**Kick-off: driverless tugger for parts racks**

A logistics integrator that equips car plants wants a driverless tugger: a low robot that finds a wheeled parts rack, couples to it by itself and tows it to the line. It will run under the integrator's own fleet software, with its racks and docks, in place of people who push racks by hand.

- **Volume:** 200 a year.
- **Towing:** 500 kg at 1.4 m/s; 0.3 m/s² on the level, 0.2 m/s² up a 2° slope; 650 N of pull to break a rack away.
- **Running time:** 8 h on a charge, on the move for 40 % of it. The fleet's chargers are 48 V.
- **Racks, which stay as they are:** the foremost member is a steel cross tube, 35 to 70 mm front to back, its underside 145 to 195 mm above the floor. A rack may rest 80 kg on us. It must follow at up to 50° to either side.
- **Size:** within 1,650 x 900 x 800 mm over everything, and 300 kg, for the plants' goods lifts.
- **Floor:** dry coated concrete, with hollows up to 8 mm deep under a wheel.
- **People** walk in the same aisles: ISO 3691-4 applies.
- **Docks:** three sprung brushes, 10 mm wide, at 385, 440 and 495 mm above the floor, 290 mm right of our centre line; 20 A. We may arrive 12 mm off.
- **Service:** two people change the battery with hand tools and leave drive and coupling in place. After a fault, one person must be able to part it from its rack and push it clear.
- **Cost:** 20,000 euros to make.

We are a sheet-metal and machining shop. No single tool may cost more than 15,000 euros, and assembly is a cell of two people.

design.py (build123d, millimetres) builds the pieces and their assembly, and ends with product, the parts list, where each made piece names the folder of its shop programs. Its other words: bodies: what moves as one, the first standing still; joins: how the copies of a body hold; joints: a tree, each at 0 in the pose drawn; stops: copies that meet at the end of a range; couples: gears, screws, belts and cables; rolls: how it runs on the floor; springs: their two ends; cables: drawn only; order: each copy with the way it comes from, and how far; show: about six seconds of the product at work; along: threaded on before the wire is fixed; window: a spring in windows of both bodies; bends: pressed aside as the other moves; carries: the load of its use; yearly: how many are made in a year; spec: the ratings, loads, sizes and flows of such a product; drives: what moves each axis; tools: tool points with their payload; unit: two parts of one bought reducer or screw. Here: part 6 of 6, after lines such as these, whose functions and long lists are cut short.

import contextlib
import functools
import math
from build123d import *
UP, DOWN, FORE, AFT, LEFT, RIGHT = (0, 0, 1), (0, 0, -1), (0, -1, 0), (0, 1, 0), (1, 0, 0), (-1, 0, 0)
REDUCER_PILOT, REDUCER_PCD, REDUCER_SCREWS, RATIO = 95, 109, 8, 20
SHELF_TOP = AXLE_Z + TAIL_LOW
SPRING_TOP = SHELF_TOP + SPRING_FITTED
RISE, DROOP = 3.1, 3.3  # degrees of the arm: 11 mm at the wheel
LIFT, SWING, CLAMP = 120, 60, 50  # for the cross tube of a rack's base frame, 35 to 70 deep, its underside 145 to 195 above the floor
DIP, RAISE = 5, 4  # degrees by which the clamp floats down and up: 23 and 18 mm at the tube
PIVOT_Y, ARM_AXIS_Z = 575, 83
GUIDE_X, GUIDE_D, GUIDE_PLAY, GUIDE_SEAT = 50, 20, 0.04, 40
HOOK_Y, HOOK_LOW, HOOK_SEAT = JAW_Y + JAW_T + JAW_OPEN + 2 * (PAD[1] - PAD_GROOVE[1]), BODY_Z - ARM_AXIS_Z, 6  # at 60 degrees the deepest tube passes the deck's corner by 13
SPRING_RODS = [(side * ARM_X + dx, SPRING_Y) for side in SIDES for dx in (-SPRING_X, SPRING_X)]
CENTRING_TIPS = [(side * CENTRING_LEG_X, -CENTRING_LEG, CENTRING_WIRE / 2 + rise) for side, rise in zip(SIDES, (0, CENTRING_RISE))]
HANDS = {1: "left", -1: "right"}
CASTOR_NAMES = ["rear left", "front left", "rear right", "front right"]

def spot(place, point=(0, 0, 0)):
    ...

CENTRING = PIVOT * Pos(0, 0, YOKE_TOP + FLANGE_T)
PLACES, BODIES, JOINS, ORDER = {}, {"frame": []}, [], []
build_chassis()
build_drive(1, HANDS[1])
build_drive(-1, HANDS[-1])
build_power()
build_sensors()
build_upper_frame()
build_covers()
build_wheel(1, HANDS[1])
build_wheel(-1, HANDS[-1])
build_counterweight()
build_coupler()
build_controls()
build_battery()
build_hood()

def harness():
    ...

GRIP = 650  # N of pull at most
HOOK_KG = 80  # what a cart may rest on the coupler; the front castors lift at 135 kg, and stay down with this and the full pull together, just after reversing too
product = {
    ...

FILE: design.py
    "stops": [
        *[stop for k, hand in enumerate(HANDS.values(), 1) for stop in (
            {"joint": f"{hand} arm", "at": RISE, "between": [f"Swing arm-{k}", f"Buffer-{k}"]},
            {"joint": f"{hand} arm", "at": -DROOP, "between": [f"Spring shelf-{k}", f"Spring rod-{2 * k}"]})],
        {"joint": "pivot", "at": -SWING, "between": ["Stop sleeve-1", "Carriage plate-1"]},
        {"joint": "pivot", "at": SWING, "between": ["Stop sleeve-2", "Carriage plate-1"]},
        *[{"joint": "pitch", "at": at, "between": ["Shoulder screw 10x50-1", "Hanger cheek-1"]} for at in (-DIP, RAISE)],
        *[{"joint": name.lower(), "at": at, "between": [f"{name} actuator rod-1", f"{name} actuator case-1"]} for name, stroke in (("Lift", LIFT), ("Clamp", CLAMP)) for at in (0, stroke)],
    ],
    "couples": [{"follows": f"{hand} rotor", "drive": f"{hand} wheel", "ratio": RATIO, "between": [f"Reducer input-{k}", f"Reducer output-{k}"], "unit": True}
                for k, hand in enumerate(HANDS.values(), 1)],
    "bends": [["Pitch buffer-1", "Clamp body-1"]],
    "springs": [
        *[{"copy": f"Spring-{k}", "from": ["frame", [x, y, SPRING_TOP]], "to": ["left arm" if x > 0 else "right arm", [x, y, SHELF_TOP]]} for k, (x, y) in enumerate(SPRING_RODS, 1)],
        {"copy": "Centring spring-1", "from": ["carriage", list(spot(CENTRING, CENTRING_TIPS[0]))], "to": ["tow arm", list(spot(CENTRING, CENTRING_TIPS[1]))], "window": True},
    ],
    "rolls": {"along": list(FORE), "wheels": [*[[f"{hand} wheel", f"Tread-{k}"] for k, hand in enumerate(HANDS.values(), 1)],
                                              *[[f"{corner} castor", f"Castor wheel-{k}"] for k, corner in enumerate(CASTOR_NAMES, 1)]]},
    "drives": [
        # 2.4 N m and 3000 rpm through 20:1 at 90 %; three times that for 3 s
        *[{"joint": f"{hand} wheel", "by": [f"Motor stator-{k}", f"Motor rotor-{k}"], "rated": 43, "peak": 129, "speed": 900, "brake": True} for k, hand in enumerate(HANDS.values(), 1)],
        {"joint": "lift", "by": ["Lift actuator case-1", "Lift actuator rod-1"], "rated": 1500, "peak": 1500, "speed": 20, "brake": True},
        {"joint": "clamp", "by": ["Clamp actuator case-1", "Clamp actuator rod-1"], "rated": 2000, "peak": 2000, "speed": 15, "brake": True},
    ],
    "tools": [{"on": "Hook-1", "at": [0, HOOK_Y - CLAMP / 2, ARM_AXIS_Z + GUIDE_D / 2], "payload_kg": HOOK_KG}],
    "carries": [{"on": ["Hook-1"], "newtons": GRIP, "way": list(AFT)}, {"on": ["Guide rod-1", "Guide rod-2"], "newtons": round(9.81 * HOOK_KG)}],
    # Supply rails:
    #   48 V, 40 A rated, 120 A for 3 s: battery, 60 A fuse, isolator, two contactors in series, both servo drives; back by the minus bar. 10 mm2.
    #     The right contactor closes first and fills the drives' capacitors with 1.1 A through the precharge resistor, which bridges the left one;
    #     that closes a second later. The brake chopper lies across the drives, and takes what they feed back if the contactors are open.
    #   48 V, 11 A: a short tap of 4 mm2 from behind the isolator to the converter, which has its own fuse and which the power key enables.
    #   24 V, 20 A: converter, fused terminals; from there computer (2 A), safety controller with its sensors and the brake release (4 A), interface board (11 A), the drives' logic (2 A).
    #     The converter's lead is 2 x 4 mm2. The board's is 4 x 1 mm2, a core to each pin of its plug, behind a 15 A fuse.
    #     On the board each branch has its own fuse: lift and clamp 5 A each, pivot brake 1.5 A; front lights, rear lights, encoder with Hall sensors, and regulator 0.5 A each.
    #   5 V, 0.3 A: the interface board's regulator, for its controller, its CAN driver and the display.
    #   Charging, 20 A: the dock's contacts and the hand socket go to the battery's own charge inputs, which are dead until a charger answers on the pilot.
    # Drivers and inputs:
    #   wheel motors and their brakes: the servo drives (60 A peak), orange cables; their encoders: the same drives, green cables.
    #   lift and clamp actuators (4 A each): the board's MOSFET bridges, each fed through its own relay output of the safety controller; their Hall signals share the cable.
    #   pivot brake (0.9 A) and four lights: the board's switches. Pivot encoder, battery, drives and computer: its CAN bus, purple cables.
    #     The brake is lifted while a cart is on, and after uncoupling until the spring has centred the arm; then it closes.
    #   cameras, speaker and radio: the computer. No unit has a fan.
    # Stop circuit, yellow cables, two channels, into the safety controller:
    #   both wheel encoders (through the drives) and the pivot encoder: it picks the scanners' fields by speed, direction and hitch angle, and allows
    #     0.1 m/s at most while the rear field is shrunk for a cart or a dock.
    #   any of the three scanners: quick stop on both drives' stop leads, a ramp of 550 N (friction 0.47), then safe torque off and brakes; both actuators' feeds are cut.
    #     The contactors stay shut, and it drives on by itself when the field is clear.
    #   lift and clamp are fed only at a standstill, and only while the rear scanners, one from each side, see nothing round the coupler but the coupler and the rack.
    #   the tube switch: the clamp closes only on a steel tube that lies against the hook, which leaves no room for an ankle; without one it is fed only with the mode key turned.
    #   the load pin: the lift's feed is cut when 60 N of the coupler's own 200 are taken off it (something lies under the coupler), and when a cart rests on it with
    #     more than 785 N. In coupling the lift stops at 50 N, on touching the tube, whatever its height.
    #   a stop button, a safety edge or the hook's bumper: the same ramp, after which both contactors drop. The actuators' current is cut at once, and the clamp stays shut.
    #     The blue button resets it; the mode key selects hand driving, of lift and clamp too, from a wireless pendant.
    # To push it clear: with the mode key turned and the drives' torque off, the yellow button on the right side, while held, lets the safety controller lift each motor brake
    #   by a pulse-tested output of its own. They drop above 0.3 m/s. If the button's two contacts disagree, are shut before the key is turned, or a lead is live unbidden,
    #   it neither releases nor drives. With a flat battery, a charger on the hand socket supplies it.
    # To part it from a cart without power: a 6 x 350 hexagon key winds the clamp open from above, and the lift down through the guide in the tow wall's left cheek.
    "cables": harness(),
    "order": ORDER,
    "show": [
        {"move": {"roll": -300}, "seconds": 1.2},
        {"move": {"lift": 80}, "seconds": 1},
        {"move": {"clamp": 40}, "seconds": 0.8},
        {"move": {"roll": 300, "pivot": 35, "pitch": -3}, "seconds": 1.6},
        {"move": {"roll": 0, "pivot": 0, "pitch": 0}, "seconds": 1},
        {"move": {"clamp": 0, "lift": 0}, "seconds": 1},
    ],
    "spec": {
        "grams": 272000,
        "volts": 48,
        "run_hours": 8,
        "loads": [{"on": "Hook-1", "newtons": GRIP, "way": list(AFT)}],
    },
}
